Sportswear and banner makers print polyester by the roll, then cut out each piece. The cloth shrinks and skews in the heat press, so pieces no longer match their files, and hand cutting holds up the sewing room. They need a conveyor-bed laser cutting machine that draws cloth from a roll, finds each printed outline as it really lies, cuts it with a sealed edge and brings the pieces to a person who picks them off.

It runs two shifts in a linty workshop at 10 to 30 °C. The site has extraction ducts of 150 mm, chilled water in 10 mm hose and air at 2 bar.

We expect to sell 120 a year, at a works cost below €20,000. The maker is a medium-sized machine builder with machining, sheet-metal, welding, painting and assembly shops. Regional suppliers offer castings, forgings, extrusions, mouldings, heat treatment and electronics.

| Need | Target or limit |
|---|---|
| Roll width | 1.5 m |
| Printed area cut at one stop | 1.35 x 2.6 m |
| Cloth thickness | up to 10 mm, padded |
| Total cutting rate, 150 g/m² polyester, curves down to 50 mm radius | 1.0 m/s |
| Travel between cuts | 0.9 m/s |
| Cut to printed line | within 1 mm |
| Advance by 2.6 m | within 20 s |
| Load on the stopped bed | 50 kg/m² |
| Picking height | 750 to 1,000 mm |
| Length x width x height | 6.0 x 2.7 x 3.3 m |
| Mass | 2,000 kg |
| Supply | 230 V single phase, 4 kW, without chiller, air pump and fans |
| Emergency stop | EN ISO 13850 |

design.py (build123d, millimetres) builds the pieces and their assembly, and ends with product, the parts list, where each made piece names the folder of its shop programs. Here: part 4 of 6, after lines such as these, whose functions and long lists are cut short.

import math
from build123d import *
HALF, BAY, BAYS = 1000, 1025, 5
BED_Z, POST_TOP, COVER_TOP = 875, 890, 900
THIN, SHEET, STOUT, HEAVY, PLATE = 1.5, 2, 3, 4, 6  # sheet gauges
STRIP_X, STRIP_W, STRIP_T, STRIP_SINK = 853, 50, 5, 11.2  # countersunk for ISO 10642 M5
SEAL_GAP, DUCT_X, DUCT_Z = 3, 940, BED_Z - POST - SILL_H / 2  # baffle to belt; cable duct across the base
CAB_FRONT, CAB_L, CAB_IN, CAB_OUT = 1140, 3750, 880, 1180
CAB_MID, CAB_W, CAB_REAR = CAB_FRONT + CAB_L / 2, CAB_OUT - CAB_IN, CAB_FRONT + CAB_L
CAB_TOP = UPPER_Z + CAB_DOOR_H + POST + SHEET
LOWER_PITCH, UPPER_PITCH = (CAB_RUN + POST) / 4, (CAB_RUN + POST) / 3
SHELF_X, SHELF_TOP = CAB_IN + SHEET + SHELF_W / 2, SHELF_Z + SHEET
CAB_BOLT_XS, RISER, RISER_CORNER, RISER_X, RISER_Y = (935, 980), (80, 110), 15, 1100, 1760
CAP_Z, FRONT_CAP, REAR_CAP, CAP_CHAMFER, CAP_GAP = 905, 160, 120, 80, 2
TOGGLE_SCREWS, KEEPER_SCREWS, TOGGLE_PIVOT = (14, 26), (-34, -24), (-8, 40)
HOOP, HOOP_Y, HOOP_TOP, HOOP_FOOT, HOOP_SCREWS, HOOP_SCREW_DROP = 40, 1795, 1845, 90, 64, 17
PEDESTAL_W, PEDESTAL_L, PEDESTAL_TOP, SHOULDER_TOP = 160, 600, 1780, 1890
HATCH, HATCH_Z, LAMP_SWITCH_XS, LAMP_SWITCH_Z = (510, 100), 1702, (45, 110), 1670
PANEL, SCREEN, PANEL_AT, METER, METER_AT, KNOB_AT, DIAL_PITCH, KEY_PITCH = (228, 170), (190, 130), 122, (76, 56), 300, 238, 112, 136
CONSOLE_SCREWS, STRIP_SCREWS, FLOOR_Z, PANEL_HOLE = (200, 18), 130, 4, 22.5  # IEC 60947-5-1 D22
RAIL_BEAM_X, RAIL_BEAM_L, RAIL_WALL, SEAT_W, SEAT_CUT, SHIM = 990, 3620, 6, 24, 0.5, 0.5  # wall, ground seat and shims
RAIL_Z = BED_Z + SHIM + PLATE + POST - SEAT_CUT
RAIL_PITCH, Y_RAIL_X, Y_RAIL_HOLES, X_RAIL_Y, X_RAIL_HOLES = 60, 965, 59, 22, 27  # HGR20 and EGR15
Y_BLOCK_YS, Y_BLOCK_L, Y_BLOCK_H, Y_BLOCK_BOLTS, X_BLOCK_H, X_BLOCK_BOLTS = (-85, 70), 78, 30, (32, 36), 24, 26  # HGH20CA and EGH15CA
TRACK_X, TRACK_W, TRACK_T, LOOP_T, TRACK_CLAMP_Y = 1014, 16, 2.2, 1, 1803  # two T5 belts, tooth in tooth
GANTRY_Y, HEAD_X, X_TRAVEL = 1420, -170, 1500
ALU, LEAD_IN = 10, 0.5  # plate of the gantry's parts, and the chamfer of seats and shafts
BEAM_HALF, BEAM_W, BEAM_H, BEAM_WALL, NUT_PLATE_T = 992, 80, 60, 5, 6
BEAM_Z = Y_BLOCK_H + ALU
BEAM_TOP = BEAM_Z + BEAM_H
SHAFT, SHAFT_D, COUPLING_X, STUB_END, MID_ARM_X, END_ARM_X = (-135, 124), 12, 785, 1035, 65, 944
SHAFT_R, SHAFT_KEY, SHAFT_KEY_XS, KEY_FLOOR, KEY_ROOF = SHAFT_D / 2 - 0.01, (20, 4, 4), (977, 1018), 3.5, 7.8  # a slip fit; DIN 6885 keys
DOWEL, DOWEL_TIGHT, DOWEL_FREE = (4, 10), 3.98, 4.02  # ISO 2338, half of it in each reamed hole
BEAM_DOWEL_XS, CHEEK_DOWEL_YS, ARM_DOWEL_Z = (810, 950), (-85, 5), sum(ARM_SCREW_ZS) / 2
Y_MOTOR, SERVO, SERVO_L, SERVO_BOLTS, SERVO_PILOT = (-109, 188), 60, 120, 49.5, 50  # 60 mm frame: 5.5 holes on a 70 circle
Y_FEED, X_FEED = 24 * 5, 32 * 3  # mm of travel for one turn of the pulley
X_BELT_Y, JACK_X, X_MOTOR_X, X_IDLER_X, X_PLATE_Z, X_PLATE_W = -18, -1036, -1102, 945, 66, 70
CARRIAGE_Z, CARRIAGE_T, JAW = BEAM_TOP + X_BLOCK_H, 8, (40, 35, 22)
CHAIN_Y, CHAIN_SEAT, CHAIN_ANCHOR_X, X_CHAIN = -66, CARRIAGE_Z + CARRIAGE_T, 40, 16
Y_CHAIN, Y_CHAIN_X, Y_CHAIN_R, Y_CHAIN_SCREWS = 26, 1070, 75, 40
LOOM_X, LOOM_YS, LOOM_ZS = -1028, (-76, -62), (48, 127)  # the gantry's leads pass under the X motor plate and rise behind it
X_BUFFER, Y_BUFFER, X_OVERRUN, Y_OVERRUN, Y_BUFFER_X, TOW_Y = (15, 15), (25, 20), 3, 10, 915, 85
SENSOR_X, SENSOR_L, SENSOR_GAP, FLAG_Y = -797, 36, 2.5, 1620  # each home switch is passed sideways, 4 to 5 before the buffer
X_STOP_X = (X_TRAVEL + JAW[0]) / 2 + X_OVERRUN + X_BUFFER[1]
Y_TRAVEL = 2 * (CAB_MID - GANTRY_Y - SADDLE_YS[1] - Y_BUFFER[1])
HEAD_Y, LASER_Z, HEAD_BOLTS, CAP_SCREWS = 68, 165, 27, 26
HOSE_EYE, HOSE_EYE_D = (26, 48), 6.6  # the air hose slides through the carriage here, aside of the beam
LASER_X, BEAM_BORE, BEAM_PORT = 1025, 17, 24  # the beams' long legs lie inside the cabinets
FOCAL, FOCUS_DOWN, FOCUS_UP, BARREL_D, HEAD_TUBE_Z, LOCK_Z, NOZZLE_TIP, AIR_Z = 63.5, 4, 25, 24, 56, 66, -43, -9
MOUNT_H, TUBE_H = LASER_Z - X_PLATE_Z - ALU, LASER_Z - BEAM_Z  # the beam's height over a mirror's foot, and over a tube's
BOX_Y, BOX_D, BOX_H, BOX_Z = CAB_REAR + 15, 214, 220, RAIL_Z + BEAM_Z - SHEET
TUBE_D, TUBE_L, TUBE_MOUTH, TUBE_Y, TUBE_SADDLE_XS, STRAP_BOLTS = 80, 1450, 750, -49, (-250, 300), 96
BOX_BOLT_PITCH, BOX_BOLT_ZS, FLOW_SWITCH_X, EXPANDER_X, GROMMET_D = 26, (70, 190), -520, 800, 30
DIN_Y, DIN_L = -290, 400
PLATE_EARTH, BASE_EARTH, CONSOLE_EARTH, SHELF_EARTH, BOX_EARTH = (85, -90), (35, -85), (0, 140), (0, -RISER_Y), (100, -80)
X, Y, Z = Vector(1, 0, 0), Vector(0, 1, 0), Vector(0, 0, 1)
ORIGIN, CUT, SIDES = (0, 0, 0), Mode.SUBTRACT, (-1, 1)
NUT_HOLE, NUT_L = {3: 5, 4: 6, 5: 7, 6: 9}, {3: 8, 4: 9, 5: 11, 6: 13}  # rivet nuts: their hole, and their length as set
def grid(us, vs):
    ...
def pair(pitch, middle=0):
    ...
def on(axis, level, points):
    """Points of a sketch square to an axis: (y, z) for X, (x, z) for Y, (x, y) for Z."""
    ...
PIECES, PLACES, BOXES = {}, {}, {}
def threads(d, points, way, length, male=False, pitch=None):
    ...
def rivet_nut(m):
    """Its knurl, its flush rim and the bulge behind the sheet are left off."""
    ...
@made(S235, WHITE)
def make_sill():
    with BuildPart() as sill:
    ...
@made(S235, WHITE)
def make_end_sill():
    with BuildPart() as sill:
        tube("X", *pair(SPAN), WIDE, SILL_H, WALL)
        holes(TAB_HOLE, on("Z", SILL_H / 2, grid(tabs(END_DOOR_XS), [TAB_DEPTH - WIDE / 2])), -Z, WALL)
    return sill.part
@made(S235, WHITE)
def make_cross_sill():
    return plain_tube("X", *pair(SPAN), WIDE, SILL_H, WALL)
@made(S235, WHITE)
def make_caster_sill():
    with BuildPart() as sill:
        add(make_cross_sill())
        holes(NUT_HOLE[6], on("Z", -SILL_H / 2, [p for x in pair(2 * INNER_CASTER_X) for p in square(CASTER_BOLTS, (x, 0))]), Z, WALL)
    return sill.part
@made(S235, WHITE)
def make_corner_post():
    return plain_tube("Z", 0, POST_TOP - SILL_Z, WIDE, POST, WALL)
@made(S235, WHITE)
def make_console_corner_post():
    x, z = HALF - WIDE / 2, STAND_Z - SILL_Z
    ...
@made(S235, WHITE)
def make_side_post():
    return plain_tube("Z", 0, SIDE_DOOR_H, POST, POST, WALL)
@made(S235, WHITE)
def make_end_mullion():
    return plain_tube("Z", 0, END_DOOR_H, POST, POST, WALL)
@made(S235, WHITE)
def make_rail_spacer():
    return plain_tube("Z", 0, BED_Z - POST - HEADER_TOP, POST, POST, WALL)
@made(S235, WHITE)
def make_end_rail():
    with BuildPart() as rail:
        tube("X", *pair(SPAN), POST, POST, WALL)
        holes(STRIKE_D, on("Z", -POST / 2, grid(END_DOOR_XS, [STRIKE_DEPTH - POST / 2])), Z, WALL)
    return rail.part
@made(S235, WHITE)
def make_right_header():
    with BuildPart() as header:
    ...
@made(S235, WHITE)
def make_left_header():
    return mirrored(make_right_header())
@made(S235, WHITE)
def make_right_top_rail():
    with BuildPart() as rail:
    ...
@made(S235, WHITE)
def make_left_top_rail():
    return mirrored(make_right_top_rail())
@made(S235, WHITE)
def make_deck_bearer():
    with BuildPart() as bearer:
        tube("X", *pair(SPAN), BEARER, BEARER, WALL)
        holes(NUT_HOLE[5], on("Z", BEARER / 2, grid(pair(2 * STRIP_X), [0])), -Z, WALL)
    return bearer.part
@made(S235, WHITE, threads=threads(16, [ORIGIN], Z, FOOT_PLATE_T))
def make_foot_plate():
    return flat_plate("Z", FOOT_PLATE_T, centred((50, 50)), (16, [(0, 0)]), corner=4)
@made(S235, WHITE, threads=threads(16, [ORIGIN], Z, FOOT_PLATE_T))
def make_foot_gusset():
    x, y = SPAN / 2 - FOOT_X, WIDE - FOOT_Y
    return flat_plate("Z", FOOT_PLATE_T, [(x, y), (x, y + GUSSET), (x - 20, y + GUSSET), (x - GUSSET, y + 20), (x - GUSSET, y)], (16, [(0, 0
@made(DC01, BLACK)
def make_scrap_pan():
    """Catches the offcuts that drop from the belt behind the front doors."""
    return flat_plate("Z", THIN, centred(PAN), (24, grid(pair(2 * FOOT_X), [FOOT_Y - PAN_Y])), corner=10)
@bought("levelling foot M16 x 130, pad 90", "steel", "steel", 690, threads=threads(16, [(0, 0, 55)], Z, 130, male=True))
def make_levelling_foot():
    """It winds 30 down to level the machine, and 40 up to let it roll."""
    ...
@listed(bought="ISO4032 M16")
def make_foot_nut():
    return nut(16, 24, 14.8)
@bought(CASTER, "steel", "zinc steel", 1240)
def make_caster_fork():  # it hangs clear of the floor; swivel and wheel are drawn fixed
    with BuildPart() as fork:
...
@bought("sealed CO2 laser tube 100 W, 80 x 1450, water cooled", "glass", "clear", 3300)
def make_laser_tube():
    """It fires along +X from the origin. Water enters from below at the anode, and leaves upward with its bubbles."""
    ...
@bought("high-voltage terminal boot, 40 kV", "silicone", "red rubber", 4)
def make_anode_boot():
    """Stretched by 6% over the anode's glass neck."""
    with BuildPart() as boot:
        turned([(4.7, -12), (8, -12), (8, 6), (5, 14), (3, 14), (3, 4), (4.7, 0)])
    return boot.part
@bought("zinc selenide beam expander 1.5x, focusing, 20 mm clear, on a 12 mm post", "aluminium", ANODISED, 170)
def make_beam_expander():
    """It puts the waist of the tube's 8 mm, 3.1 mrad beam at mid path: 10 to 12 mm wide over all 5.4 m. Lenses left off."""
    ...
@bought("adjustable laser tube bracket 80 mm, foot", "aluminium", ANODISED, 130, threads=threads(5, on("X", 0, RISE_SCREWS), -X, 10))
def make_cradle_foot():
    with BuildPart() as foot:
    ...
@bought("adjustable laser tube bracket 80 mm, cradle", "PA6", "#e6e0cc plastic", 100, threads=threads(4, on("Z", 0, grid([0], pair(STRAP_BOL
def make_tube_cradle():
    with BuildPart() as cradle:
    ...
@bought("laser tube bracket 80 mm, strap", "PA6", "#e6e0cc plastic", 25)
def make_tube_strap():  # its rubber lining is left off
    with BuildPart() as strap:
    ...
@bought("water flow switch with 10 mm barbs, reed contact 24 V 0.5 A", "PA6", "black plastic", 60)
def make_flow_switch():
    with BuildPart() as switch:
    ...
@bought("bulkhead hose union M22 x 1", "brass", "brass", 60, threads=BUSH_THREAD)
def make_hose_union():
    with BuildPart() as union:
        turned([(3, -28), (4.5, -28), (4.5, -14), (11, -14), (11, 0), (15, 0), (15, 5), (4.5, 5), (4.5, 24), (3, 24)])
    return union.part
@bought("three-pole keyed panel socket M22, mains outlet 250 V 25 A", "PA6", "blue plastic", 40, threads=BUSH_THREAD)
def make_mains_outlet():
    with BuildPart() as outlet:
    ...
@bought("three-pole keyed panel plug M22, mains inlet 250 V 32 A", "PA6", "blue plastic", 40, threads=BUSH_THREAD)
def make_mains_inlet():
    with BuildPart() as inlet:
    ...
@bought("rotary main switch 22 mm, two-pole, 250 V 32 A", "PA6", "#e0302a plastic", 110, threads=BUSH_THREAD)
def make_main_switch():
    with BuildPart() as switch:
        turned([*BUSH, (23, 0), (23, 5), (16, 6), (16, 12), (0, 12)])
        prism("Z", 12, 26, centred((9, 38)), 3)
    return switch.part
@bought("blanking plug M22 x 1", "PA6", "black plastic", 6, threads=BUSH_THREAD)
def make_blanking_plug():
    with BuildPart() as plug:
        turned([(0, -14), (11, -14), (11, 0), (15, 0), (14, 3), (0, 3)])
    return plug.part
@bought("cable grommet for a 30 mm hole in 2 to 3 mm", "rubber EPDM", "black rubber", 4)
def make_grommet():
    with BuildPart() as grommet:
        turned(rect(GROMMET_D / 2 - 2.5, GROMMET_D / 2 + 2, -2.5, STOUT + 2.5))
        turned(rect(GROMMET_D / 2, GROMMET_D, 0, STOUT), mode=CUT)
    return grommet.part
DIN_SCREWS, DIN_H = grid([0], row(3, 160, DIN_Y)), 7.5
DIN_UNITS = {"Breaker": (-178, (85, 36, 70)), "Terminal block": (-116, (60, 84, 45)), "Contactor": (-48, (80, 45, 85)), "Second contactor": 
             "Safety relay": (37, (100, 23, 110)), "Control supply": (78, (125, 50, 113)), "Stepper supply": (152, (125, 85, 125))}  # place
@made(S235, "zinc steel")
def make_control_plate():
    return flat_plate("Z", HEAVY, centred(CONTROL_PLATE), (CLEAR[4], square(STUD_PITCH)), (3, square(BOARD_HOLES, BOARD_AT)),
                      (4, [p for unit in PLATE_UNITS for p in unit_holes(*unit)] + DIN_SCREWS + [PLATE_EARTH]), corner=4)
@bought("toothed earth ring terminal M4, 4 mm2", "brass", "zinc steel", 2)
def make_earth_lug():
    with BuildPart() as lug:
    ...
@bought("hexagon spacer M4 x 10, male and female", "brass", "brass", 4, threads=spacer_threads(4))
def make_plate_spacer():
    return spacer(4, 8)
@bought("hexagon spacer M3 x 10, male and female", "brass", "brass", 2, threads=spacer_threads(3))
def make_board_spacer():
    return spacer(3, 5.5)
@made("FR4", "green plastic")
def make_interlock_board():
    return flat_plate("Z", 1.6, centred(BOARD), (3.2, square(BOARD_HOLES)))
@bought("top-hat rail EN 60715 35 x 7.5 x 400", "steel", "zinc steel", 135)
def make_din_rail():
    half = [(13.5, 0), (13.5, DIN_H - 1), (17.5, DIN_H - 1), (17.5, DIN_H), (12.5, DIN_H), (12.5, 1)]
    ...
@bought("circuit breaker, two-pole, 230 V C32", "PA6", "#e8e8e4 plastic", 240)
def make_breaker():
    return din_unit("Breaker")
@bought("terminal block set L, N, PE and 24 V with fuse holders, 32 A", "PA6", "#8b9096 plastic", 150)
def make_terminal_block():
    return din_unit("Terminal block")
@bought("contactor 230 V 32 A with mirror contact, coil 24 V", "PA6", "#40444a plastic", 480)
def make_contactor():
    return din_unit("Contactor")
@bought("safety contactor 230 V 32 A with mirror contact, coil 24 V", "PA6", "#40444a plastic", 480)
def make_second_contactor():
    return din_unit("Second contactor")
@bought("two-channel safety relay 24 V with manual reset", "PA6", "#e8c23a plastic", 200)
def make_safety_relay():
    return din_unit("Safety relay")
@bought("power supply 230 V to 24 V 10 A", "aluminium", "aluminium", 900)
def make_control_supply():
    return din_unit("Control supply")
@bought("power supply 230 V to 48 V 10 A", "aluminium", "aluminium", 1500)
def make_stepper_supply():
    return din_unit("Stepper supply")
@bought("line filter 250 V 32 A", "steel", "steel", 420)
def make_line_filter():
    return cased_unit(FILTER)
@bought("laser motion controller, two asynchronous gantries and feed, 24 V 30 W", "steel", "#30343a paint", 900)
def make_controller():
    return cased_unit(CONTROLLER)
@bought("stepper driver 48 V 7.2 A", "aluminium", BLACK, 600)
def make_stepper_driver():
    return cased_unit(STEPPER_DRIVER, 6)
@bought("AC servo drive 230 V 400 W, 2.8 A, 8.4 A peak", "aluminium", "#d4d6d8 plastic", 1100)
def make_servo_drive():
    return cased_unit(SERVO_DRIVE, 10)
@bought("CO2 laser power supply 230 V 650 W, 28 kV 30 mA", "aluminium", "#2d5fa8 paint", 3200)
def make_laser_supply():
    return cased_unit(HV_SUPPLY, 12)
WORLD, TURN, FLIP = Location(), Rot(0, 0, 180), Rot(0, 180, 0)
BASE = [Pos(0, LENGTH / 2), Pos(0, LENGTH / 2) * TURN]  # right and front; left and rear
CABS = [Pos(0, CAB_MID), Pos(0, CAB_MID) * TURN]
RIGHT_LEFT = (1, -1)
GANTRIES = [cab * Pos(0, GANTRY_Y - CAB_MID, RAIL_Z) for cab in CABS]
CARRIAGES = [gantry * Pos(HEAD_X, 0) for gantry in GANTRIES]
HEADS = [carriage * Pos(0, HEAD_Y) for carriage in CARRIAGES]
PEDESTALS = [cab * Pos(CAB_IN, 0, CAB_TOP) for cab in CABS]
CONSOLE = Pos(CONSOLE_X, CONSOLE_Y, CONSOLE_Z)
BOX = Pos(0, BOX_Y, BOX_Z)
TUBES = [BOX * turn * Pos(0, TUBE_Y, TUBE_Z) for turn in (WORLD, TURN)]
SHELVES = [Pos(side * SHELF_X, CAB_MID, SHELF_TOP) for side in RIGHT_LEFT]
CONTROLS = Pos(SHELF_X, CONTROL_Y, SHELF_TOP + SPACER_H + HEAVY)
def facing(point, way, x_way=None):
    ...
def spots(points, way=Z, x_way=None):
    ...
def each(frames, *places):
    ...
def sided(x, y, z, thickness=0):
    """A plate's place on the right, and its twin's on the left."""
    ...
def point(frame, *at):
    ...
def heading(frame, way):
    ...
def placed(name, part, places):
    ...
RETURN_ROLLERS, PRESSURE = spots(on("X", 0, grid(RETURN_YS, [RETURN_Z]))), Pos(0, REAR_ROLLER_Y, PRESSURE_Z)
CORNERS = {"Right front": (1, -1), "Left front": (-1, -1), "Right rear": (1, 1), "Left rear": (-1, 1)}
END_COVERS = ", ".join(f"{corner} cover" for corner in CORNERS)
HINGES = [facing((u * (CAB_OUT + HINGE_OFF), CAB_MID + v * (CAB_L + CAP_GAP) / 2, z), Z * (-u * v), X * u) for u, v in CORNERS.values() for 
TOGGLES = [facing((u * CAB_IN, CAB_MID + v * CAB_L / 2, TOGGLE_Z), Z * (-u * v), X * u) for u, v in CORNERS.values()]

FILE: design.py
KEEPERS = TOGGLES[:2] + each(TOGGLES[2:], Pos(CAP_GAP, 0))
HOOP_FEET = each(CABS, *spots(on("Z", CAB_TOP, grid([CAB_IN], pair(2 * HOOP_Y)))))
METERS, KNOBS = [each([CONSOLE * DESK], *spots(on("Z", 0, grid(pair(DIAL_PITCH), [at])))) for at in (METER_AT, KNOB_AT)]
KEYS = each([CONSOLE * CROWN], *spots(on("Z", 0, grid(pair(KEY_PITCH), [0]))))
KEY_PLAY, KEY_RING_R = (KEY_EYE - KEY_RING_WIRE) / 2, (KEY_RING + KEY_RING_WIRE) / 2
KEY_RINGS = each([KEYS[0], KEYS[1] * TURN], Pos(0, 0, KEY_EYE_Z - KEY_PLAY) * Rot(0, RING_DROOP, 0) * Pos(KEY_RING_R, 0))
STOPS = [CONSOLE * CROWN] + each([BOX], *spots(on("Y", BOX_D / 2, REAR_STOPS), Y)) + [facing((-HALF - THIN, *FRONT_STOP), -X)]
ROCKERS, PORTS = [each([CONSOLE * FLANK], *spots(on("Z", 0, at))) for at in (ROCKER_AT, PORT_AT)]
LAMP_SWITCHES = each(PEDESTALS[:1], *spots(on("Y", -PEDESTAL_L / 2, grid(LAMP_SWITCH_XS, [LAMP_SWITCH_Z - CAB_TOP])), -Y, X))
ISOLATORS, INLETS, AIR_UNIONS = [[facing((side * (HALF + x), CAB_REAR, BED_Z + z), Y) for side in RIGHT_LEFT] for x, z in (SWITCH_AT, INLET_AT, AIR_INLET_AT)]
WATER_UNIONS = each([BOX], *spots(on("Y", BOX_D / 2, WATER_PORTS), Y))
SERVOS = each(GANTRIES, facing((-END_ARM_X, *Y_MOTOR), -X, Z), Pos(X_MOTOR_X, X_BELT_Y, X_PLATE_Z))
Y_STAGE_X = -END_ARM_X - PINION_Z - STAGE_W
SHAFT_WHEELS = [facing((Y_STAGE_X, *SHAFT), X, Z), *[facing((side * (TRACK_X + TRACK_W / 2), *SHAFT), X * -side, -Z) for side in SIDES]]
STUDS = [facing((side * CHEEK_OUT, *at), X * side) for at in IDLERS for side in SIDES]
X_IDLERS = each(GANTRIES, Pos(X_IDLER_X, X_BELT_Y, BEAM_TOP))
CHEEK_XS = (-CHEEK_OUT, BEAM_HALF)
DOWELS = each(each(GANTRIES, *spots([(x + ALU / 2, -BEAM_W / 2, ARM_DOWEL_Z) for x in ARM_XS], -Y),
                   *spots([(side * x, 0, BEAM_Z) for side in SIDES for x in BEAM_DOWEL_XS], -Z),
                   *[facing((side * BEAM_HALF, y, BEAM_Z - ALU / 2), X * -side) for side in SIDES for y in CHEEK_DOWEL_YS]), Pos(0, 0, -DOWEL[1] / 2))
BEARINGS = each(GANTRIES, *[facing((x + ALU, *SHAFT), -X) for x in ARM_XS + CHEEK_XS])
COUPLINGS = each(GANTRIES, *sided(COUPLING_X, *SHAFT))
JACKS = each(GANTRIES, Pos(JACK_X, X_BELT_Y, X_PLATE_Z + ALU))
STUBS = [Pos(0, *SHAFT) * turn for turn in (FLIP, Rot(180, 0, 0))]
SHAFT_KEYS = [STUBS[i] * Pos(SHAFT_KEY_XS[k], 0, KEY_FLOOR) for i, k in ((0, 0), (0, 1), (1, 1))]
SENSORS = each(GANTRIES, facing((SENSOR_X, -BEAM_W / 2, X_SENSOR_Z), -Y, Z), facing((-Y_SENSOR_X, 0, Y_BLOCK_H), -Z, -X))
X_STOPS = each(GANTRIES, *[facing((side * X_STOP_X, X_BELT_Y, BEAM_TOP), Z, X * side) for side in SIDES])
X_CHAIN_ENDS = each(GANTRIES, Pos(CHAIN_ANCHOR_X, CHAIN_Y, BEAM_Z), Pos(HEAD_X, CHAIN_Y, CHAIN_SEAT))
ARM_Y = X_BELT_Y + X_PLATE_W / 2
Y_CHAIN_ENDS = each(GANTRIES, facing((-Y_CHAIN_X, CAB_MID - GANTRY_Y, CHAIN_FLOOR_TOP - RAIL_Z), Z, Y),
                    facing((-Y_CHAIN_X, ARM_Y + TOW_Y, CHAIN_FLOOR_TOP + Y_CHAIN_HIGH - Y_CHAIN_LOW - RAIL_Z), Z, Y))
MOUNTS = ([gantry * Pos(LASER_X, HEAD_Y, LASER_Z) * Rot(0, 0, angle) for gantry, angle in zip(GANTRIES, (135, 225))]
          + [tube_ * Pos(LASER_X, 0) * Rot(0, 0, angle) for tube_, angle in zip(TUBES, (225, 135))])
EXPANDERS = each(TUBES, Pos(EXPANDER_X, 0))
OPTIC_STANDS = (each(GANTRIES, Pos(LASER_X, HEAD_Y, LASER_Z - MOUNT_H) * Rot(0, 0, -90)) + [Pos(mount.position - Z * MOUNT_H) for mount in MOUNTS[2:]]
                + each(EXPANDERS, Pos(0, 0, -TUBE_H) * Rot(0, 0, 90)))
COVER_SWITCHES = [facing((side * COVER_SWITCH_X, CAB_REAR + COVER_SWITCH_Y, MIRROR_SHELF_TOP), Z, Y) for side in RIGHT_LEFT]
DOOR_SWITCHES = each(CABS, *[Pos(DOOR_SWITCH[0], y + side * DOOR_SWITCH[1], DOOR_SWITCH[2]) for y in pair(2 * LOWER_PITCH) for side in SIDES])
CRADLES = each(TUBES, *[Pos(x, 0) for x in TUBE_SADDLE_XS])
DIN = {name: CONTROLS * Pos(0, DIN_Y + y, DIN_H) for name, (y, _) in DIN_UNITS.items()}
EARTHS = {"plate": CONTROLS * Pos(PLATE_EARTH) * TURN, "console": CONSOLE * Pos(*CONSOLE_EARTH, FLOOR_Z + HEAVY),
          **{name: facing((side * (HALF + BASE_EARTH[0]), CAB_REAR - PLATE, BED_Z + BASE_EARTH[1]), -Y, X) for name, side in (("inlet", 1), ("outlet", -1))},
          "right shelf": SHELVES[0] * Pos(SHELF_EARTH), "left shelf": SHELVES[1] * Pos(SHELF_EARTH), "box": BOX * Pos(*BOX_EARTH, SHEET) * Rot(0, 0, -90)}
RIVETED = {  # screws that hold in rivet nuts: how much they clamp, and the pieces that carry the nuts
    "Caster bolt": (PLATE, "Sill, Caster sill"), "Stand bolt": (PLATE, "Console corner post"), "Strip screw": (STRIP_T + SHEET, "Deck bearer"),
    "Cover screw": (THIN, "Right header, Left header, Right top rail, Left top rail, Nose bracket"),
    "Infeed screw": (STOUT, "Right header, Left header, Right top rail, Left top rail"), "Cleanout screw": (SHEET, "Cleanout end"),
    "Rail foot bolt": (PLATE + SHIM, "Right top rail, Left top rail"), "Cabinet bolt": (PLATE, "Right top rail, Left top rail"),
    "Hinge screw": (SHEET, "Hinge post, Opposite hinge post"), "Leaf screw": (SHEET, END_COVERS),
    "Toggle screw": (SHEET, "Cabinet wall"), "Keeper screw": (SHEET, END_COVERS), "Hatch screw": (THIN, "Right pedestal, Left pedestal"),
    "Arm bolt": (SHEET, "Portal floor"), "Lamp screw": (PLATE, "Arm soffit"), "Hood screw": (THIN, "Camera bracket"), "X chain screw": (STOUT, "Chain tray"),
    "Lid screw": (SHEET, "Tube box back"), "Cradle screw": (PLATE, "Tube box"), "Expander bolt": (PLATE, "Tube box"), "Flow switch screw": (STOUT, "Tube box"),
    "Plate spacer": (0, "Shelf"), "Shelf unit screw": (SHEET, "Shelf"), "Bonding screw": (1, "Shelf, Tube box")}
NUTS_IN = {}


# ---------------------------------------------------------------- Copies by name
def named(name, *numbers):
    return [f"{name}-{k}" for k in numbers or range(1, len(PLACES[name]) + 1)]


def every(names):
    return [copy for name in names.split(", ") for copy in named(name)]


def share(names, k, *picks, of=2):
    """The copies that belong to the k-th of several like sub-assemblies; `picks` keeps to some of them."""
    found = []
    for name in names.split(", "):
        count = len(PLACES[name]) // of
        found += [f"{name}-{k * count + i + 1}" for i in picks or range(count)]
    return found


def place_of(copy):
    name, _, number = copy.rpartition("-")
    return PLACES[name][int(number) - 1]


def extent(copy):
    box = BOXES[copy.rpartition("-")[0]]
    corners = [point(place_of(copy), x, y, z) for x in (box.min.X, box.max.X) for y in (box.min.Y, box.max.Y) for z in (box.min.Z, box.max.Z)]
    return [(min(values), max(values)) for values in zip(*corners)]


def rivet_nuts(m):
    name, part, places = f"Rivet nut M{m}", rivet_nut(m), []
    PIECES[name] = {"bought": f"blind rivet nut M{m}, knurled, flush head", "material": "steel", "finish": "zinc steel",
                    "grams": round(0.00785 * part.volume, 1), "threads": threads(m, [Z * -NUT_L[m]], Z, m + 1)}
    for screw, (grip, carriers) in RIVETED.items():
        for carrier in every(carriers) if f" M{m}" in PIECES[screw]["bought"] else ():
            box = extent(carrier)
            for place in each(PLACES[screw], Pos(0, 0, -grip)):
                if all(low < v < high for v, (low, high) in zip(point(place, -Z), box)):
                    places.append(place)
                    NUTS_IN.setdefault(carrier, []).append(f"{name}-{len(places)}")
    return placed(name, part, places)


def nuts_in(members):
    return [sleeve for copy in members for sleeve in NUTS_IN.get(copy, ())]


def joined(how, first, second):
    """A join between each two copies that meet."""
    ones, others = [{copy: extent(copy) for copy in every(names)} for names in (first, second)]
    laps = {(a, b): sorted(min(u[1], v[1]) - max(u[0], v[0]) for u, v in zip(p, q)) for a, p in ones.items() for b, q in others.items()}
    return [[a, b, how] for (a, b), lap in laps.items() if lap[0] > -0.2 and lap[1] > 0.2]


# Screws on gantries, rails and conveyor are set with thread locker, and the air elbows with sealant; neither is listed
JOINS = [  # MIG welds on tubes and plates, TIG on covers
    ("weld", "Sill", "Cross sill, Caster sill, End sill, Corner post, Side post, Foot gusset, Foot plate, Scrap pan"),
    ("weld", "End sill", "Corner post, End mullion, Foot gusset, Feed motor plate"),
    ("weld", "End rail", "Corner post, End mullion, Feed motor plate, Feed guard"),
    ("weld", "Console corner post", "Sill, End sill, End rail, Right header, Right top rail, Bearing plate, Nose bracket"),
    ("weld", "Corner post", "Right header, Left header, Right top rail, Left top rail, Bearing plate, Nose bracket"),
    ("weld", "Right header, Left header", "Side post, Rail spacer, Spigot end, Cleanout end, Take up plate, Skirt, Chain floor"),
    ("weld", "Right top rail, Left top rail", "Rail spacer, Deck bearer, Skirt front, Skirt back, Fork web, Cable duct"),
    ("weld", "End rail, Right header, Left header, Lower lintel, Upper lintel", "Door stop"),
    ("weld", "Skirt", "Skirt front, Skirt back"),
    ("weld", "Spigot end, Cleanout end", "Hopper, Exhaust spigot, Fork web"),
    ("weld", "Fork web", "Axle fork"),
    ("weld", "Deck panel", "Air baffle"),
    ("weld", "Take up plate", "Take up lug"),
    ("weld", "Right infeed cover, Left infeed cover", "Pressure guide"),
    ("weld", "Roller disc", "Front journal, Rear journal, Roller tube"),  # with tube and journals held in line in V-blocks
    ("weld", "Rail beam", "Rail foot"),
    ("weld", "Hinge post, Opposite hinge post, Cabinet mullion", "Lower sill, Lower lintel, Upper sill, Upper lintel"),
    ("weld", "Hinge post, Opposite hinge post", "Cabinet foot, Shelf tie, Bulkhead, Beam stop, Mirror shelf"),
    ("weld", "Front inner post, Rear inner post", "Inner rail, Cabinet foot, Shelf tie, Beam stop, Mirror shelf"),
    ("weld", "Inner rail, Lower lintel", "Shelf tie"),
    ("weld", "Cabinet mullion", "Door switch plate"),
    ("weld", "Shelf", "Inner rail, Bulkhead"),
    ("weld", "Cabinet wall", "Inner rail, Bulkhead, Cabinet roof"),
    ("weld", "Cabinet roof", "Upper lintel, Roof tie"),
    ("weld", "Upper lintel", "Roof tie"),
    ("weld", "Hoop leg", "Hoop bar, Hoop foot"),
    ("weld", "Column cheek", "Right pedestal, Left pedestal, Pedestal foot, Pedestal shoulder, Column"),
    ("weld", "Right pedestal, Left pedestal", "Pedestal foot"),
    ("weld", "Column", "Pedestal shoulder, Portal beam"),
    ("weld", "Portal beam", "Portal floor, Camera bracket"),
    ("weld", "Light arm", "Arm soffit"),
    ("weld", "Stand wedge", "Stand post, Stand link, Stand root"),
    ("weld", "Stand root", "Stand flange"),
    ("weld", "Stand post", "Console floor"),
    ("weld", "Tube box, Tube box back", "Tube box end"),
    ("weld", "Tube box", "Tube box back"),
    ("glue", "Roller tube", "Roller sleeve"),  # cold-bonded lagging
    ("glue", "Rail beam", "Y track belt"),
    ("glue", "Lamp frame, Touch panel, Meter", "Lamp diffuser, Touch glass, Meter display"),  # they come fixed in their units
    ("glue", "Bearing inner ring", "Cross shaft"),  # retaining compound: this bearing locates the shaft, the others float
    ("press", "Bearing outer ring", "Gantry cheek, Bearing arm, Y motor arm"),  # a light press, with retaining compound too
    ("press", "Dowel", "Gantry beam, Gantry cheek"),
    ("press", "Tube plug", "Rail beam"),
    ("press", "Duct bush", "Cable duct"),
    ("press", "Anode boot", "Laser tube"),
    ("clamp", "Shaft coupling", "Cross shaft, Stub shaft"),
    ("clamp", "Tube strap", "Laser tube"),
    ("rests", "Return axle", "Axle fork"),
    ("linked", "Key ring", "Key switch, Spare key"),
    ("snap", "Door latch", "End door, Side door, Exhaust door"),
    ("snap", "Door catch", "Lower door, Upper door"),
    ("snap", "Latch bolt", "End rail, Right header, Left header"),  # a sprung bolt that shoots into its hole
    ("snap", "Catch bolt", "Lower lintel, Upper lintel"),
    ("snap", "Touch panel, Meter, Red rocker, Stick port", "Console"),
    ("snap", "Lamp switch", "Right pedestal"),
    ("snap", "Grommet", "Console corner post, Tube box end, Cabinet roof, Portal floor"),
    ("snap", "Riser grommet", "Shelf"),
    ("snap", ", ".join(DIN_UNITS), "Din rail"),
]


# ---------------------------------------------------------------- Motion
def mechanism():
    bodies, joints, couples, stops, drives = {"frame": []}, [], [], [], []

    def joint(name, kind, parent, members, at, axis, **more):
        bodies[name] = members + nuts_in(members)
        joints.append({"name": name, "type": kind, "on": parent, "moves": name, "at": at, "axis": axis, **more})

    def wheel(name, parent, members, way=Z):
        joint(name, "hinge", parent, members, place_of(members[0]).position, heading(place_of(members[0]), way))

    def belted(follows, drive, between, belt, **more):
        couples.append({"follows": follows, "drive": drive, "between": between, "belt": belt, **more})

    wheel("feed", "frame", share("Roller sleeve, Roller tube, Roller disc, Pillow insert, Insert screw", 0)
          + every("Front journal, Roller key, Feed wheel, Feed wheel screw"), X)
    wheel("feed motor", "frame", every("Feed motor shaft, Feed pinion, Feed pinion screw"), X)
    wheel("rear roller", "frame", share("Roller sleeve, Roller tube, Roller disc, Pillow insert, Insert screw", 1) + named("Rear journal"), X)
    belted("feed motor", "feed", every("Feed pinion, Feed wheel"), "Feed belt-1")
    belted("rear roller", "feed", named("Roller sleeve", 2, 1), "Mesh belt-1")
    joint("pressure lift", "slide", "frame", named("Pressure axle"), PRESSURE.position, Z, range=[0, PRESSURE_LIFT], lifts_off=True, comes_out=True)
    stops.append({"joint": "pressure lift", "at": 0, "between": every("Pressure roller, Mesh belt")})
    for k, roller in enumerate(every("Return roller, Pressure roller"), 1):
        wheel(f"idler roller {k}", "pressure lift" if roller in named("Pressure roller") else "frame", [roller], X)
        belted(f"idler roller {k}", "feed", [roller, "Roller sleeve-1"], "Mesh belt-1", crossed=True)
    drives.append({"joint": "feed", "by": every("Feed motor, Feed motor shaft"), "rated": 60, "peak": 110, "speed": 190})  # 45 at top speed; cloth under suction asks 30

    for k, (y, x, focus) in enumerate((("Y1", "X1", "focus 1"), ("Y2", "X2", "focus 2"))):
        own = lambda names, *picks: share(names, k, *picks)
        joint(y, "slide", "frame", own("Gantry beam, Nut plate, Saddle, Gantry cheek, Bearing arm, Y motor arm, X motor plate, Tension block, Chain tray, Chain arm, Y block, "
                                       "X rail, Bearing outer ring, Servo motor, Servo encoder, Idler stud, X pulley stud, Y stage belt, Y loop belt, X stage belt, "
                                       "X belt, Home sensor, Y block screw, Beam bolt, Cheek screw, X plate screw, Arm screw, Tray screw, X rail screw, Servo screw, "
                                       "Servo washer, Tension screw, Tension stud, Tension washer, Tension nut, Chain arm screw, Sensor screw, X stop, X stop screw, X buffer, "
                                       "Dowel, Mirror plate, X idler stud")
              + own("Y buffer", 0, 1) + own("X chain end", 0) + own("X chain screw", 0, 1) + own("Y chain end", 1) + own("Y chain screw", 2, 3)
              + [f"{name}-{k + 1}" for name in ("Mirror mount", "Mirror", "Mirror ring", "Optic stand", "Post screw")] + share("Mount bolt", k, of=4),
              GANTRIES[k].position, heading(GANTRIES[k], Y), range=[-Y_OVERRUN, Y_TRAVEL])  # with the other gantry parked
        ends = pair(X_TRAVEL + 2 * X_OVERRUN, -HEAD_X)
        joint(x, "slide", y, own("Carriage, X block, Belt jaw, Belt pad, Head block, Mirror cap, Mirror o ring, Head tube, Focus screw, Carriage screw, "
                                 "Jaw screw, Pad screw, Head screw, Mirror cap screw") + own("X chain end", 1) + own("X chain screw", 2, 3) + named("Mirror", k + 5),
              point(CARRIAGES[k], 0, X_RAIL_Y, BEAM_TOP), heading(GANTRIES[k], X), range=ends)
        joint(focus, "slide", x, own("Lens barrel, Nozzle, Lens, Lens o ring, Lens ring, Air elbow"), point(HEADS[k], 0, 0, LOCK_Z), Z,
              range=[-FOCUS_DOWN, FOCUS_UP], holds_by=own("Focus screw, Lens barrel"))  # unlocked, the barrel can also turn
        stops += [{"joint": y, "at": -Y_OVERRUN, "between": own("Saddle", 0) + own("Y buffer", 2)},
                  {"joint": y, "at": Y_TRAVEL, "between": own("Y buffer", 0) + share("Y buffer", 1 - k, 1)},
                  *[{"joint": x, "at": end, "between": own("Belt jaw") + own("X buffer", i)} for i, end in enumerate(ends)],
                  {"joint": focus, "at": -FOCUS_DOWN, "between": own("Lens barrel, Focus screw")},
                  {"joint": focus, "at": FOCUS_UP, "between": own("Lens barrel, Head tube")}]
        wheel(f"{y} shaft", y, own("Cross shaft, Stub shaft, Shaft key, Shaft coupling, Coupling screw, Bearing inner ring, Y wheel, Y pulley, Wheel screw"), X)
        wheel(f"{x} pulley", y, own("X pulley"))
        # Degrees a mm. The Y pulley rolls along the fixed belts in its bight, and the X pulley pulls the jaw; neither track nor jaw is a wheel
        belted(f"{y} shaft", y, own("Y pulley", 0) + named("Y drive belt", 2 - k), *own("Y loop belt", 0), ratio=-360 / Y_FEED)
        belted(f"{x} pulley", x, own("X pulley, Belt jaw"), *own("X belt"), ratio=360 / X_FEED)
        for i, (axis, stage, big, belt, feed, ratio) in enumerate(((y, f"{y} shaft", "Y wheel", "Y stage belt", Y_FEED, 3),
                                                                  (x, f"{x} pulley", "X pulley", "X stage belt", X_FEED, 2))):
            wheel(f"{axis} motor", y, own("Servo rotor, Servo key, Servo pinion, Pinion screw", i))
            belted(f"{axis} motor", stage, own("Servo pinion", i) + own(big), *own(belt))
            force = int(0.9 * 1.27 * ratio * 2000 * math.pi / feed)
            drives.append({"joint": axis, "by": own("Servo motor, Servo rotor", i), "rated": force, "peak": 3 * force, "speed": 1070})
        for i in range(4):
            wheel(f"{y} idler {i + 1}", y, own("Idler wheel", i))
            couples.append({"follows": f"{y} idler {i + 1}", "drive": y, "friction": True,  # it rolls on the belt's back
                            "between": own("Idler wheel", i) + named("Y drive belt", 2 - (k + i) % 2)})
        wheel(f"{x} idler", y, own("X idler wheel"))
        belted(f"{x} idler", f"{x} pulley", own("X idler wheel") + own("X pulley"), *own("X belt"))

    for k, corner in enumerate(list(CORNERS)[2:], 2):  # straps hold the front covers shut
        hinge, toggle, latch = HINGES[2 * k], TOGGLES[k], f"{corner.lower()} latch"
        joint(latch, "hinge", "frame", named("Toggle lever", k - 1), point(toggle, TOGGLE_PIVOT), heading(toggle, -Z), range=[0, 60])
        joint(f"{corner.lower()} cover", "hinge", "frame",
              named(f"{corner} cover") + named("Toggle keeper", k - 1) + share("Moving hinge leaf, Leaf screw, Keeper screw", k, of=4),
              hinge.position, heading(hinge, Z), range=[0, 170], after={latch: 60})
    return {"bodies": bodies, "joints": joints, "couples": couples, "stops": stops, "drives": drives}


# ---------------------------------------------------------------- Order of assembly
def put(what, way=None, travel=60, frame=WORLD):
    """Steps for copies that come from `way`, or else each along its own Z axis (against it, for a negative travel)."""
    steps = {}
    for copy in every(what) if isinstance(what, str) else what:
        along = heading(frame, way) if way else heading(place_of(copy), Z * math.copysign(1, travel))
        steps.setdefault((copy.rpartition("-")[0], *(round(v, 4) + 0.0 for v in along)), []).append(copy)
    return [{"put": members, "from": key[1:], "travel": abs(travel)} for key, members in steps.items()]


def unit(members, way=None, travel=60, frame=WORLD):
    """The parts of a bought unit go in together."""
    return [{**put(members[:1], way, travel, frame)[0], "put": members}]


def group(name, steps, way=None, travel=60, frame=WORLD, **move):
    move = move or {"from": heading(frame, way), "travel": travel}
    return [{"group": name, "steps": [{"put": steps[0]["put"]}, *steps[1:]]}, {"put": [f"@{name}"], **move}]


def routed(members, *moves, frame=WORLD):
    """A step by several straight moves, listed from the place outward."""
    return [{"put": members, "path": [heading(frame, move) for move in moves]}]


def wound(members):  # open belts are threaded here; an endless one has hung on its shaft since that went in
    return [{"put": [copy], "in_place": "wound"} for copy in members]


def outward(what, travel=60):
    """Copies that come from their own side of the machine."""
    members = every(what)
    return [step for side in RIGHT_LEFT for step in put([c for c in members if sum(extent(c)[0]) * side > 0], X * side, travel)]


def earthed(name):
    """The lug and the screw of an earth point."""
    k = list(EARTHS).index(name)
    return [named("Earth lug")[k], every("Earth screw, Bonding screw")[k]]


def with_door_stops(lintels):
    """Each lintel gets the stops of its doors on the bench."""
    pairs = joined("weld", ", ".join(copy.rpartition("-")[0] for copy in lintels), "Door stop")
    return [step for copy in lintels for step in group(copy.lower(), put([copy] + [stop for lintel, stop, _ in pairs if lintel == copy], -Z), Z, 100)]


def with_rivet_nuts(steps):
    """Each piece gets its rivet nuts as it is put; the shop sets them after welding and coating."""
    return [one for step in steps for one in ([{**step, "steps": with_rivet_nuts(step["steps"])}] if "group" in step else [step, *put(nuts_in(step["put"]), travel=16)])]


def base_steps():
    steps = put("Sill, Cross sill, Caster sill, End sill, Side post, End mullion", Z) + put("Corner post, Console corner post", Z)
    steps += put("Foot gusset, Foot plate", -Z) + put("Scrap pan", Z, 100) + with_door_stops(every("End rail, Right header, Left header"))
    steps += put("Feed motor plate, Feed guard", Z, 100)
    for k in range(3):
        steps += group(f"hopper {k + 1}", put(named("Hopper", k + 1)) + put(named("Cleanout end", k + 1), X) + put(named("Spigot end", k + 1), -X), Z, 500)
    steps += put("Exhaust spigot", -X) + put("Fork web, Axle fork, Take up plate, Take up lug, Rail spacer", Z)
    steps += put("Right top rail, Left top rail", Z, 150) + put("Cable duct", X, 2 * HALF)
    steps += put(named("Skirt", 1), X) + put(named("Skirt", 2), X) + put(named("Skirt", 3), -X) + put(named("Skirt", 4), -X)
    steps += put("Chain floor, Deck bearer", Z, 150) + put("Skirt front, Bearing plate, Nose bracket", -Y) + put("Skirt back", Y)
    for k in range(6):
        steps += unit(share("Caster fork, Caster wheel", k, of=6), Y, 60, BASE[k // 3])
        steps += group(f"foot {k + 1}", put(share("Levelling foot, Foot nut", k, of=6), Z), -Z)
    for k in range(2):
        steps += put(share("Y chain end", k, 0) + share("Y chain screw", k, 0, 1), Z, 200)
    steps += put(every("Caster bolt, Main switch, Blanking plug, Mains inlet, Mains outlet") + named("Hose union")[4:] + named("Grommet", 1, 2))
    for inside in (named("Panel nut")[9:15], *zip(earthed("inlet"), earthed("outlet"))):
        steps += routed(list(inside), Y * -60, Z * 200)
    for bush, side in zip(named("Duct bush"), RIGHT_LEFT):
        steps += routed([bush], X * side * 120, Z * 200)
    return steps + put("Cleanout lid", X) + put("Cleanout screw")


def conveyor_steps():
    steps = [step for k in range(4) for step in routed(share("Return axle, Return roller", k, of=4), Z * 50, Y * 130, Z * 200)]
    for k, (journal_, way) in enumerate((("Front journal", -Y), ("Rear journal", Y))):
        build = put(share("Roller tube", k))
        for i, side in enumerate(RIGHT_LEFT):
            discs = share("Roller disc", k, 2 * i + 1, 2 * i)
            build += group(f"{journal_.lower()} {i + 1}", put(named(journal_, i + 1)) + put(discs[:1], X * -side, 150) + put(discs[1:], X * -side), X * side, 150)
        build += wound(share("Roller sleeve", k))
        build += [] if k else put("Roller key") + put("Feed wheel", X, 150) + put("Feed wheel screw")
        for i, side in enumerate(RIGHT_LEFT):
            build += unit(share("Pillow block, Pillow insert", k, i), X * side)
        steps += group(f"roller {k + 1}", build + put(share("Insert screw", k)), path=[way * 10, Z * 200])
    steps += put("Nut bar", -Z, 30) + put("Pillow washer, Pillow bolt, Take up bolt", travel=47) + put("Jack screw") + unit(every("Feed motor, Feed motor shaft"), -X, 80)
    steps += put("Feed motor washer, Feed motor screw, Feed pinion, Feed pinion screw") + wound(named("Feed belt"))
    for panel, baffle in zip(named("Deck panel", 2, 5), named("Air baffle")):
        steps += group(panel.lower(), put([panel, baffle], -Z), Z, 130)
    return steps + put(named("Deck panel", 1, 3, 4) + every("Edge strip, Strip screw"), Z) + wound(named("Mesh belt"))


def mount_steps(k):
    own = lambda *names: [f"{name}-{k + 1}" for name in names]
    mount = group(f"mirror mount {k + 1}", put(own("Mirror mount", "Mirror", "Mirror ring")), Z)
    return put(own("Optic stand") + share("Mount bolt", k, of=4)) + mount + put(own("Post screw"))


def gantry_steps(k):
    frame, tag = GANTRIES[k], f" {k + 1}"
    own = lambda names, *picks: share(names, k, *picks)
    fit = lambda members, way=None, travel=60: put(members, way, travel, frame)
    seated = lambda plate, i: fit(plate) + unit(own("Bearing outer ring, Bearing inner ring", i), X, 20, frame)
    servo = lambda i: unit(own("Servo motor, Servo encoder, Servo rotor", i)) + fit(own("Servo key, Servo pinion, Pinion screw", i))
    steps = fit(own("Gantry beam, X rail, X rail screw"), Z) + fit(own("Dowel", *range(7)))
    for i, arm in enumerate(own("Y motor arm, Bearing arm")):
        steps += group(arm.lower(), seated([arm], i), -Y, 60, frame)
    steps += fit(own("Arm screw"), travel=100) + fit(own("Tension block"), X, 80) + fit(own("Cross shaft"), X, 2 * HALF)
    for i, side in enumerate(SIDES):
        steps += fit(own("Shaft coupling", 1 - i), X * side, 40) + fit(own("Stub shaft, Nut plate", i), X * side, 250)
        steps += group(f"saddle{tag}.{i + 1}", fit(own("Saddle", i)) + fit(own("Y block", 2 * i, 2 * i + 1), -Z)
                       + fit(own("Y block screw", *range(8 * i, 8 * i + 8)) + ([] if i else own("Home sensor", 1) + own("Sensor screw", 2, 3))), -Z, 60, frame)
    steps += fit(own("Beam bolt, Coupling screw") + own("Shaft key", 0)) + fit(own("Y wheel"), -X, 90) + fit(own("Wheel screw", 0), travel=12)
    for i, (side, plate) in enumerate(zip(SIDES, own("X motor plate, Mirror plate"))):
        cheek = seated(own("Gantry cheek", i), 3 + i) + fit(own("Dowel", 7 + 2 * i, 8 + 2 * i)) + fit([plate], X * side) + fit(own("X plate screw", 2 * i, 2 * i + 1))
        steps += group(f"cheek{tag}.{i + 1}", cheek, X * side, 60, frame)
    steps += fit(own("Cheek screw, Tension screw"))
    steps += fit(own("Shaft key", 1, 2)) + fit(own("Y pulley"), travel=-50) + fit(own("Wheel screw", 1, 2)) + unit(own("X pulley stud, X pulley"))
    for idler in zip(own("Tension stud, Idler stud, X idler stud"), own("Idler wheel, X idler wheel")):
        steps += unit(list(idler))
    steps += fit(own("Tension washer, Tension nut"), travel=20)
    steps += group("Y servo" + tag, servo(0), X, 60, frame) + group("X servo" + tag, servo(1), -Z, 60, frame) + fit(own("Servo washer, Servo screw"), travel=130)
    steps += fit(own("X block"), X, 1020) + fit(own("Chain tray"), -Z) + fit(own("Tray screw"))
    lens_cell = fit(own("Nozzle, Lens, Lens o ring, Lens ring, Lens barrel"), Z) + fit(own("Air elbow"), X)
    head = fit(own("Carriage, Head block"), Z) + fit(own("Head tube, Belt jaw"), -Z) + fit(own("Head screw, Jaw screw"), travel=100)
    head += fit(named("Mirror", k + 5) + own("Mirror o ring, Mirror cap, Mirror cap screw")) + group("lens cell" + tag, lens_cell, -Z) + fit(own("Focus screw"))
    steps += group("head" + tag, head, Z, 200) + fit(own("Carriage screw")) + wound(own("Y stage belt, Y loop belt, X stage belt, X belt"))
    steps += fit(own("Belt pad"), X) + fit(own("Pad screw, X chain end, X chain screw") + own("Home sensor", 0) + own("Sensor screw", 0, 1), travel=30)
    steps += fit(own("X stop, X stop screw, X buffer") + own("Y buffer", 0, 1))
    steps += fit(own("Chain arm"), Y) + fit(own("Chain arm screw") + own("Y chain end", 1) + own("Y chain screw", 2, 3))
    return group("gantry" + tag, steps + mount_steps(k), -Y, 400, frame)


def cabinet_steps(k):
    frame = CABS[k]
    fit = lambda names, way: put(share(names, k), way, 60, frame)
    steps = fit("Lower sill", Z) + put(share("Cabinet mullion", k, 0, 1, 2), Z) + with_door_stops(share("Lower lintel", k)) + fit("Upper sill", Z)
    steps += put(share("Cabinet mullion", k, 3, 4), Z) + with_door_stops(share("Upper lintel", k)) + fit("Hinge post", -Y) + fit("Opposite hinge post", Y)
    steps += fit("Door switch plate, Cabinet foot, Shelf tie, Beam stop, Mirror shelf, Roof tie, Inner rail, Front inner post, Rear inner post, Shelf, Bulkhead, Cabinet roof, Cabinet wall", -X)
    steps += routed(share("Riser grommet", k), Z * 100, X * 400, frame=frame) + ([] if k else put(named("Grommet", 7, 8)))
    return group(f"cabinet {k + 1}", steps, Z, 400)


def electric_steps():
    plate = put("Control plate, Din rail, Line filter, Controller, Stepper driver, Plate unit screw, Board spacer, Interlock board, Board screw", travel=80) + put(earthed("plate"))
    through_door = lambda side: [Z * 60, X * side * 400]
    steps = put("Plate spacer") + group("control plate", plate + put(", ".join(DIN_UNITS)), path=through_door(1)) + put("Plate screw")
    for k, side in enumerate(RIGHT_LEFT):
        steps += routed(share("Servo drive, Laser supply", k), *through_door(side)) + routed(share("Shelf unit screw", k), *through_door(side))
        steps += [step for copy in earthed(("right shelf", "left shelf")[k]) for step in routed([copy], *through_door(side))]
    steps += group("tube box", put("Tube box, Tube box back", Y) + outward("Tube box end"), Y, 300) + put(named("Box bolt") + named("Grommet", 3, 4, 5, 6))
    for k, side in enumerate(SIDES):
        steps += routed(share("Box nut", k), X * side * 40, Y * 200) + mount_steps(2 + k)
    steps += put(named("Hose union")[:4] + earthed("box")) + put("Cover switch, Cover switch screw")
    for k in (1, 2):
        steps += unit(share("Stop body, Stop mushroom", k, of=4))
    steps += routed(named("Panel nut")[3:9], Y * -60, Z * 250) + put(named("Optic stand", 5, 6) + every("Expander bolt, Beam expander") + named("Post screw", 5, 6), travel=250)
    steps += put("Cradle foot, Cradle screw, Tube cradle", travel=250) + put("Rise screw")
    return steps + put("Flow switch, Flow switch screw, Laser tube, Anode boot, Tube strap, Strap screw, Tube box lid, Lid screw", travel=250)

def portal_steps():
    portal = put("Portal beam, Portal floor", -Z) + put("Camera bracket", Z) + put(named("Grommet")[8:])
    for k, pedestal in enumerate(("Right pedestal-1", "Left pedestal-1")):
        column = put(share("Column cheek, Pedestal foot", k) + [pedestal] + share("Pedestal shoulder, Column", k), X, 200, CABS[k])
        portal += group(f"column {k + 1}", column, -Z)
    steps = group("portal", portal, Z) + put("Portal bolt, Lamp switch") + outward("Pedestal hatch") + put("Hatch screw")
    for k in range(2):
        steps += group(f"light arm {k + 1}", put(share("Light arm, Arm soffit", k), -Z), -Z)
        legs = (1, 4) if k == 0 else (2, 3)
        steps += group(f"hoop {k + 1}", put(share("Hoop bar", k) + named("Hoop leg", *legs) + named("Hoop foot", *legs), -Z), Z)
    steps += put("Arm bolt, Hoop screw", travel=150)
    for k, (cab, inward) in enumerate(grid(CABS, RIGHT_LEFT)):
        steps += routed(share("Hoop nut", k, of=4), X * 20, Vector(0, inward * 100, -100), X * 400, frame=cab)
    for k in range(4):
        steps += unit(share("Lamp frame, Lamp diffuser", k, of=4), -Z)
    return steps + put("Lamp screw, Camera, Camera screw, Camera hood, Hood screw", travel=200)


def console_steps():
    steps = []
    for cover, guide in zip(every("Right infeed cover, Left infeed cover"), named("Pressure guide")):
        steps += group(cover.lower(), put([cover, guide], Z), Y, 400)
    steps += routed(every("Pressure axle, Pressure roller"), Z * 85, Y * 200)
    stand = put("Stand flange, Stand root", -Y) + put(["Stand wedge-2"], -Y) + put("Stand link", X) + put(["Stand wedge-1"], X) + put("Stand post, Console floor", Z)
    steps += group("console stand", stand, -Y, 450) + put(every("Stand bolt, Terminal strip, Terminal screw") + earthed("console"), travel=40)
    desk = put("Console, Key switch, Red rocker, Stick port") + routed(named("Data port"), X * -40, Z * -200) + put("Port screw") + unit(share("Stop body, Stop mushroom", 0, of=4))
    for k in range(2):
        desk += unit(share("Power knob, Knob cap", k)) + unit(share("Meter, Meter display", k))
    desk += put(named("Knob nut") + named("Panel nut", 1, 2, 3)) + unit(every("Touch panel, Touch glass"))
    desk += put("Spare key", Z) + [{"put": [copy], "in_place": "opened"} for copy in named("Key ring")]
    steps += group("console", desk, Z) + put("Console screw") + put("Right table cover, Left table cover", -Y, 1300) + put("Cover screw, Infeed screw")
    return steps + unit(share("Stop body, Stop mushroom", 3, of=4)) + routed(named("Panel nut", 16), X * 120, Z * -400, X * -400)


def door_steps():
    steps = put("Right front cover, Left front cover", -Y) + put("Right rear cover, Left rear cover", Y, 300)
    for k, hinge in enumerate(HINGES):
        steps += unit(share("Fixed hinge leaf, Moving hinge leaf", k, of=8), X, 30, hinge)
    for k, toggle in enumerate(TOGGLES):
        steps += put(named("Cover strap", k + 1) if k < 2 else named("Toggle keeper", k - 1), -X, 30, toggle)
        steps += put(share("Keeper screw", k, of=4), -X, 30, toggle)
        steps += [] if k < 2 else unit(named("Toggle base", k - 1) + named("Toggle lever", k - 1), -X, 30, toggle)
    steps += put("Hinge screw, Leaf screw, Toggle screw")
    for doors, latch, bolt in (("End door, Side door, Exhaust door", "Door latch", "Latch bolt"), ("Lower door, Upper door", "Door catch", "Catch bolt")):
        for k, door in enumerate(every(doors)):
            frame, count = place_of(door), len(every(doors))
            steps += group(door.lower(), put([door] + share(latch, k, of=count)) + put(share(bolt, k, of=count), Z, 90),
                           turn={"at": frame.position, "axis": heading(frame, X), "angle": 35}, path=[heading(frame, Vector(0, -60, 20))])
    return steps


def assembly_order():
    steps = base_steps() + conveyor_steps() + put("Rail shim")
    for k in range(2):
        steps += group(f"rail beam {k + 1}", put(share("Rail beam, Rail foot", k), -Z), Z)
    steps += put("Rail foot bolt, Tube plug, Y rail, Y rail screw, Y track belt, Y drive belt, Home flag, Flag screw") + gantry_steps(0) + gantry_steps(1)
    for k, gantry in enumerate(GANTRIES):
        for stop, buffer in zip(share("Right y stop, Left y stop", 1 - k), share("Y buffer", k, 2, 3)):
            steps += group(stop.lower(), put([stop, buffer]), -Y, 100, gantry)
    steps += put("Y stop screw, Track clamp, Track screw", travel=20) + cabinet_steps(0) + cabinet_steps(1)
    for side in SIDES:
        steps += routed([bolt for bolt in named("Cabinet bolt") if (place_of(bolt).position.Y - CAB_MID) * side > 0], Z * 30, Y * side * 200)
    return with_rivet_nuts(steps + electric_steps() + portal_steps() + console_steps() + door_steps())


# ---------------------------------------------------------------- Cables, hoses and drag chains
def rounded(d, corners, frame=WORLD, body="frame"):
    """Points and directions along straight runs, with a bend of 3.5 diameters at each corner."""
    corners = [Vector(c) for c in corners]
    ways = [(b - a).normalized() for a, b in zip(corners, corners[1:])]
    marks = [(corners[0], ways[0])]
    rooms = [(b - a).length * (0.98 if k in (0, len(ways) - 1) else 0.49) for k, (a, b) in enumerate(zip(corners, corners[1:]))]  # an end run has one bend
    for corner, u, v, before, after in zip(corners[1:], ways, ways[1:], rooms, rooms[1:]):
        reach = min(3.5 * d, before, after)
        marks += [(corner - u * reach, u), (corner + v * reach, v)]
    return through(body, frame, *marks, (corners[-1], ways[-1]))


def through(body, frame, *marks):
    return [[body, point(frame, Vector(at)), heading(frame, Vector(way).normalized())] for at, way in marks]


def cable(d, marks, finish="black rubber"):
    return {"d": d, "finish": finish, "through": marks}


def run(d, *corners, finish="black rubber"):
    return cable(d, rounded(d, corners), finish)


def raised(at, z):
    return Vector(at.X, at.Y, z)


def jumper(d, a, b, z, finish="black rubber"):
    return run(d, a, raised(a, z), raised(b, z), b, finish=finish)


def terminal(frame, size, at, side, along=0):
    return point(frame, at[0] + side * (size[0] / 2 - 8), at[1] + along, size[2] - 12)


def din_terminal(name, side, along=0):
    length, _, height = DIN_UNITS[name][1]
    return point(DIN[name], side * (length / 2 - 8), along, height - 18)


HOSE, TRUNK_Z, CROSSING_Z = "#f2f2ee plastic", SHELF_TOP + 190, DUCT_Z
FRONT_RISER, REAR_RISER = pair(2 * RISER_Y, CAB_MID)


def down_front(start, x, y, level):
    return [start, raised(start, level), (x, FRONT_RISER + y, level), (x, FRONT_RISER + y, CROSSING_Z)]


def up_left(x, y, level):
    return [(-x, FRONT_RISER + y, CROSSING_Z), (-x, FRONT_RISER + y, level)]


def into_box(start, side, hole, u, v, level):
    """High and low voltage keep to opposite sides of the riser, and each has its own grommet."""
    way = point(BOX, side * (RISER_X + (22 if hole == HV_WAY else -18) + v), hole[0] + u, hole[1] + v)
    return [start, raised(start, level), raised(way, level), way, Vector(side * 780, way.Y, way.Z)]


def gantry_cables(k):
    frame, cab, y, x = GANTRIES[k], CABS[k], f"Y{k + 1}", f"X{k + 1}"
    tow, high, middle = ARM_Y + TOW_Y, Y_CHAIN_HIGH - RAIL_Z, (Y_CHAIN_LOW + Y_CHAIN_HIGH) / 2

    def y_chain(u=0, v=0):
        at = u - Y_CHAIN_X
        return (through("frame", cab, ((at, 0, Y_CHAIN_LOW + v), Y), ((at, 60, Y_CHAIN_LOW + v), Y), ((at, 60 + middle - Y_CHAIN_LOW - v, middle), Z),
                        ((at, 60, Y_CHAIN_HIGH - v), -Y)) + through(y, frame, ((at, tow, high - v), -Y)))

    def feed(d, drive, along, lane, u, v):
        start, riser = terminal(Pos(-SHELF_X, 0, SHELF_TOP), *SHELF_UNITS[drive], -1, along), Vector(-lane, 35 - RISER_Y, SHELF_TOP + 118 + 2 * u)
        return rounded(d, [start, raised(start, riser.Z), riser, raised(riser, CROSSING_Z + 15), (u - Y_CHAIN_X, -1500, Y_CHAIN_LOW + v), (u - Y_CHAIN_X, -40, Y_CHAIN_LOW + v)], cab)

    def lead(u, v, *corners):
        """Under the X motor plate and over the cheek: beside the X belt, and well below the other gantry's beam."""
        lane, (behind, ahead), (under, over) = LOOM_X + u, LOOM_YS, LOOM_ZS
        loom = [(u - Y_CHAIN_X, tow - 14, high - v), (u - Y_CHAIN_X, tow - 40, high - v), (lane, tow - 60, under - v),
                (lane, behind - v, under - v), (lane, ahead - v, over - u), (ARM_XS[0] + 30, ahead - v, over - u)]
        return y_chain(u, v) + rounded(8, [*loom, *corners], frame, y)

    low, top = BEAM_Z + 12, CHAIN_SEAT + 12
    x_chain = (through(y, frame, ((CHAIN_ANCHOR_X, CHAIN_Y, low), X), ((385, CHAIN_Y, low), X), ((420, CHAIN_Y, low + 32), Z), ((385, CHAIN_Y, low + 64), (-6, 0, 1)))
               + through(x, CARRIAGES[k], ((40, CHAIN_Y, top), -X), ((0, CHAIN_Y, top), -X)))
    union = point(cab.inverse() * AIR_UNIONS[1 - k], 0, 0, -28)
    air = rounded(6, [union, (union.X, -160, union.Z), (-Y_CHAIN_X, -160, Y_CHAIN_LOW - 7), (-Y_CHAIN_X, -40, Y_CHAIN_LOW - 7)], cab)
    air += lead(0, -7, (-860, CHAIN_Y, 120), (-760, CHAIN_Y, low), (90, CHAIN_Y, low)) + x_chain
    air += through(x, CARRIAGES[k], ((-20, CHAIN_Y, top), -X), ((-48, -45, 178), (0, 1, 1)), ((-15, 0, 198), (1, 1, 0)), *[((*HOSE_EYE, z), -Z) for z in (CHAIN_SEAT, CARRIAGE_Z)])
    air += through(f"focus {k + 1}", HEADS[k], ((25, 0, AIR_Z + 22), -Z))
    x_plug, y_plug = [point(frame.inverse() * SERVOS[2 * k + i], SERVO_PLUG) for i in (1, 0)]
    x_home, y_home = [point(frame.inverse() * SENSORS[2 * k + i], -SENSOR_L / 2, 0, 6) for i in (0, 1)]
    return [cable(Y_CHAIN, y_chain(), "black plastic"), cable(X_CHAIN, x_chain, "black plastic"), cable(6, air, HOSE),
            cable(7, feed(7, 0, -40, 1115, 7, 0) + lead(7, 0, (y_plug.X, -38, y_plug.Z), y_plug)),
            cable(7, feed(7, 1, -40, 1127, -7, 0) + y_chain(-7, 0)
                  + through(y, frame, ((-7 - Y_CHAIN_X, tow - 14, high), -Y), (x_plug, -Y))),
            cable(4, feed(4, 1, 20, 1105, -3, 7) + lead(-3, 7, (-890, x_home.Y, 62), raised(x_home, 62), x_home)),
            cable(4, feed(4, 0, 20, 1097, 3, 7) + lead(3, 7, (-900, -75, 58), (-845, -90, 58), (-845, -90, y_home.Z), y_home + X * 25, y_home))]
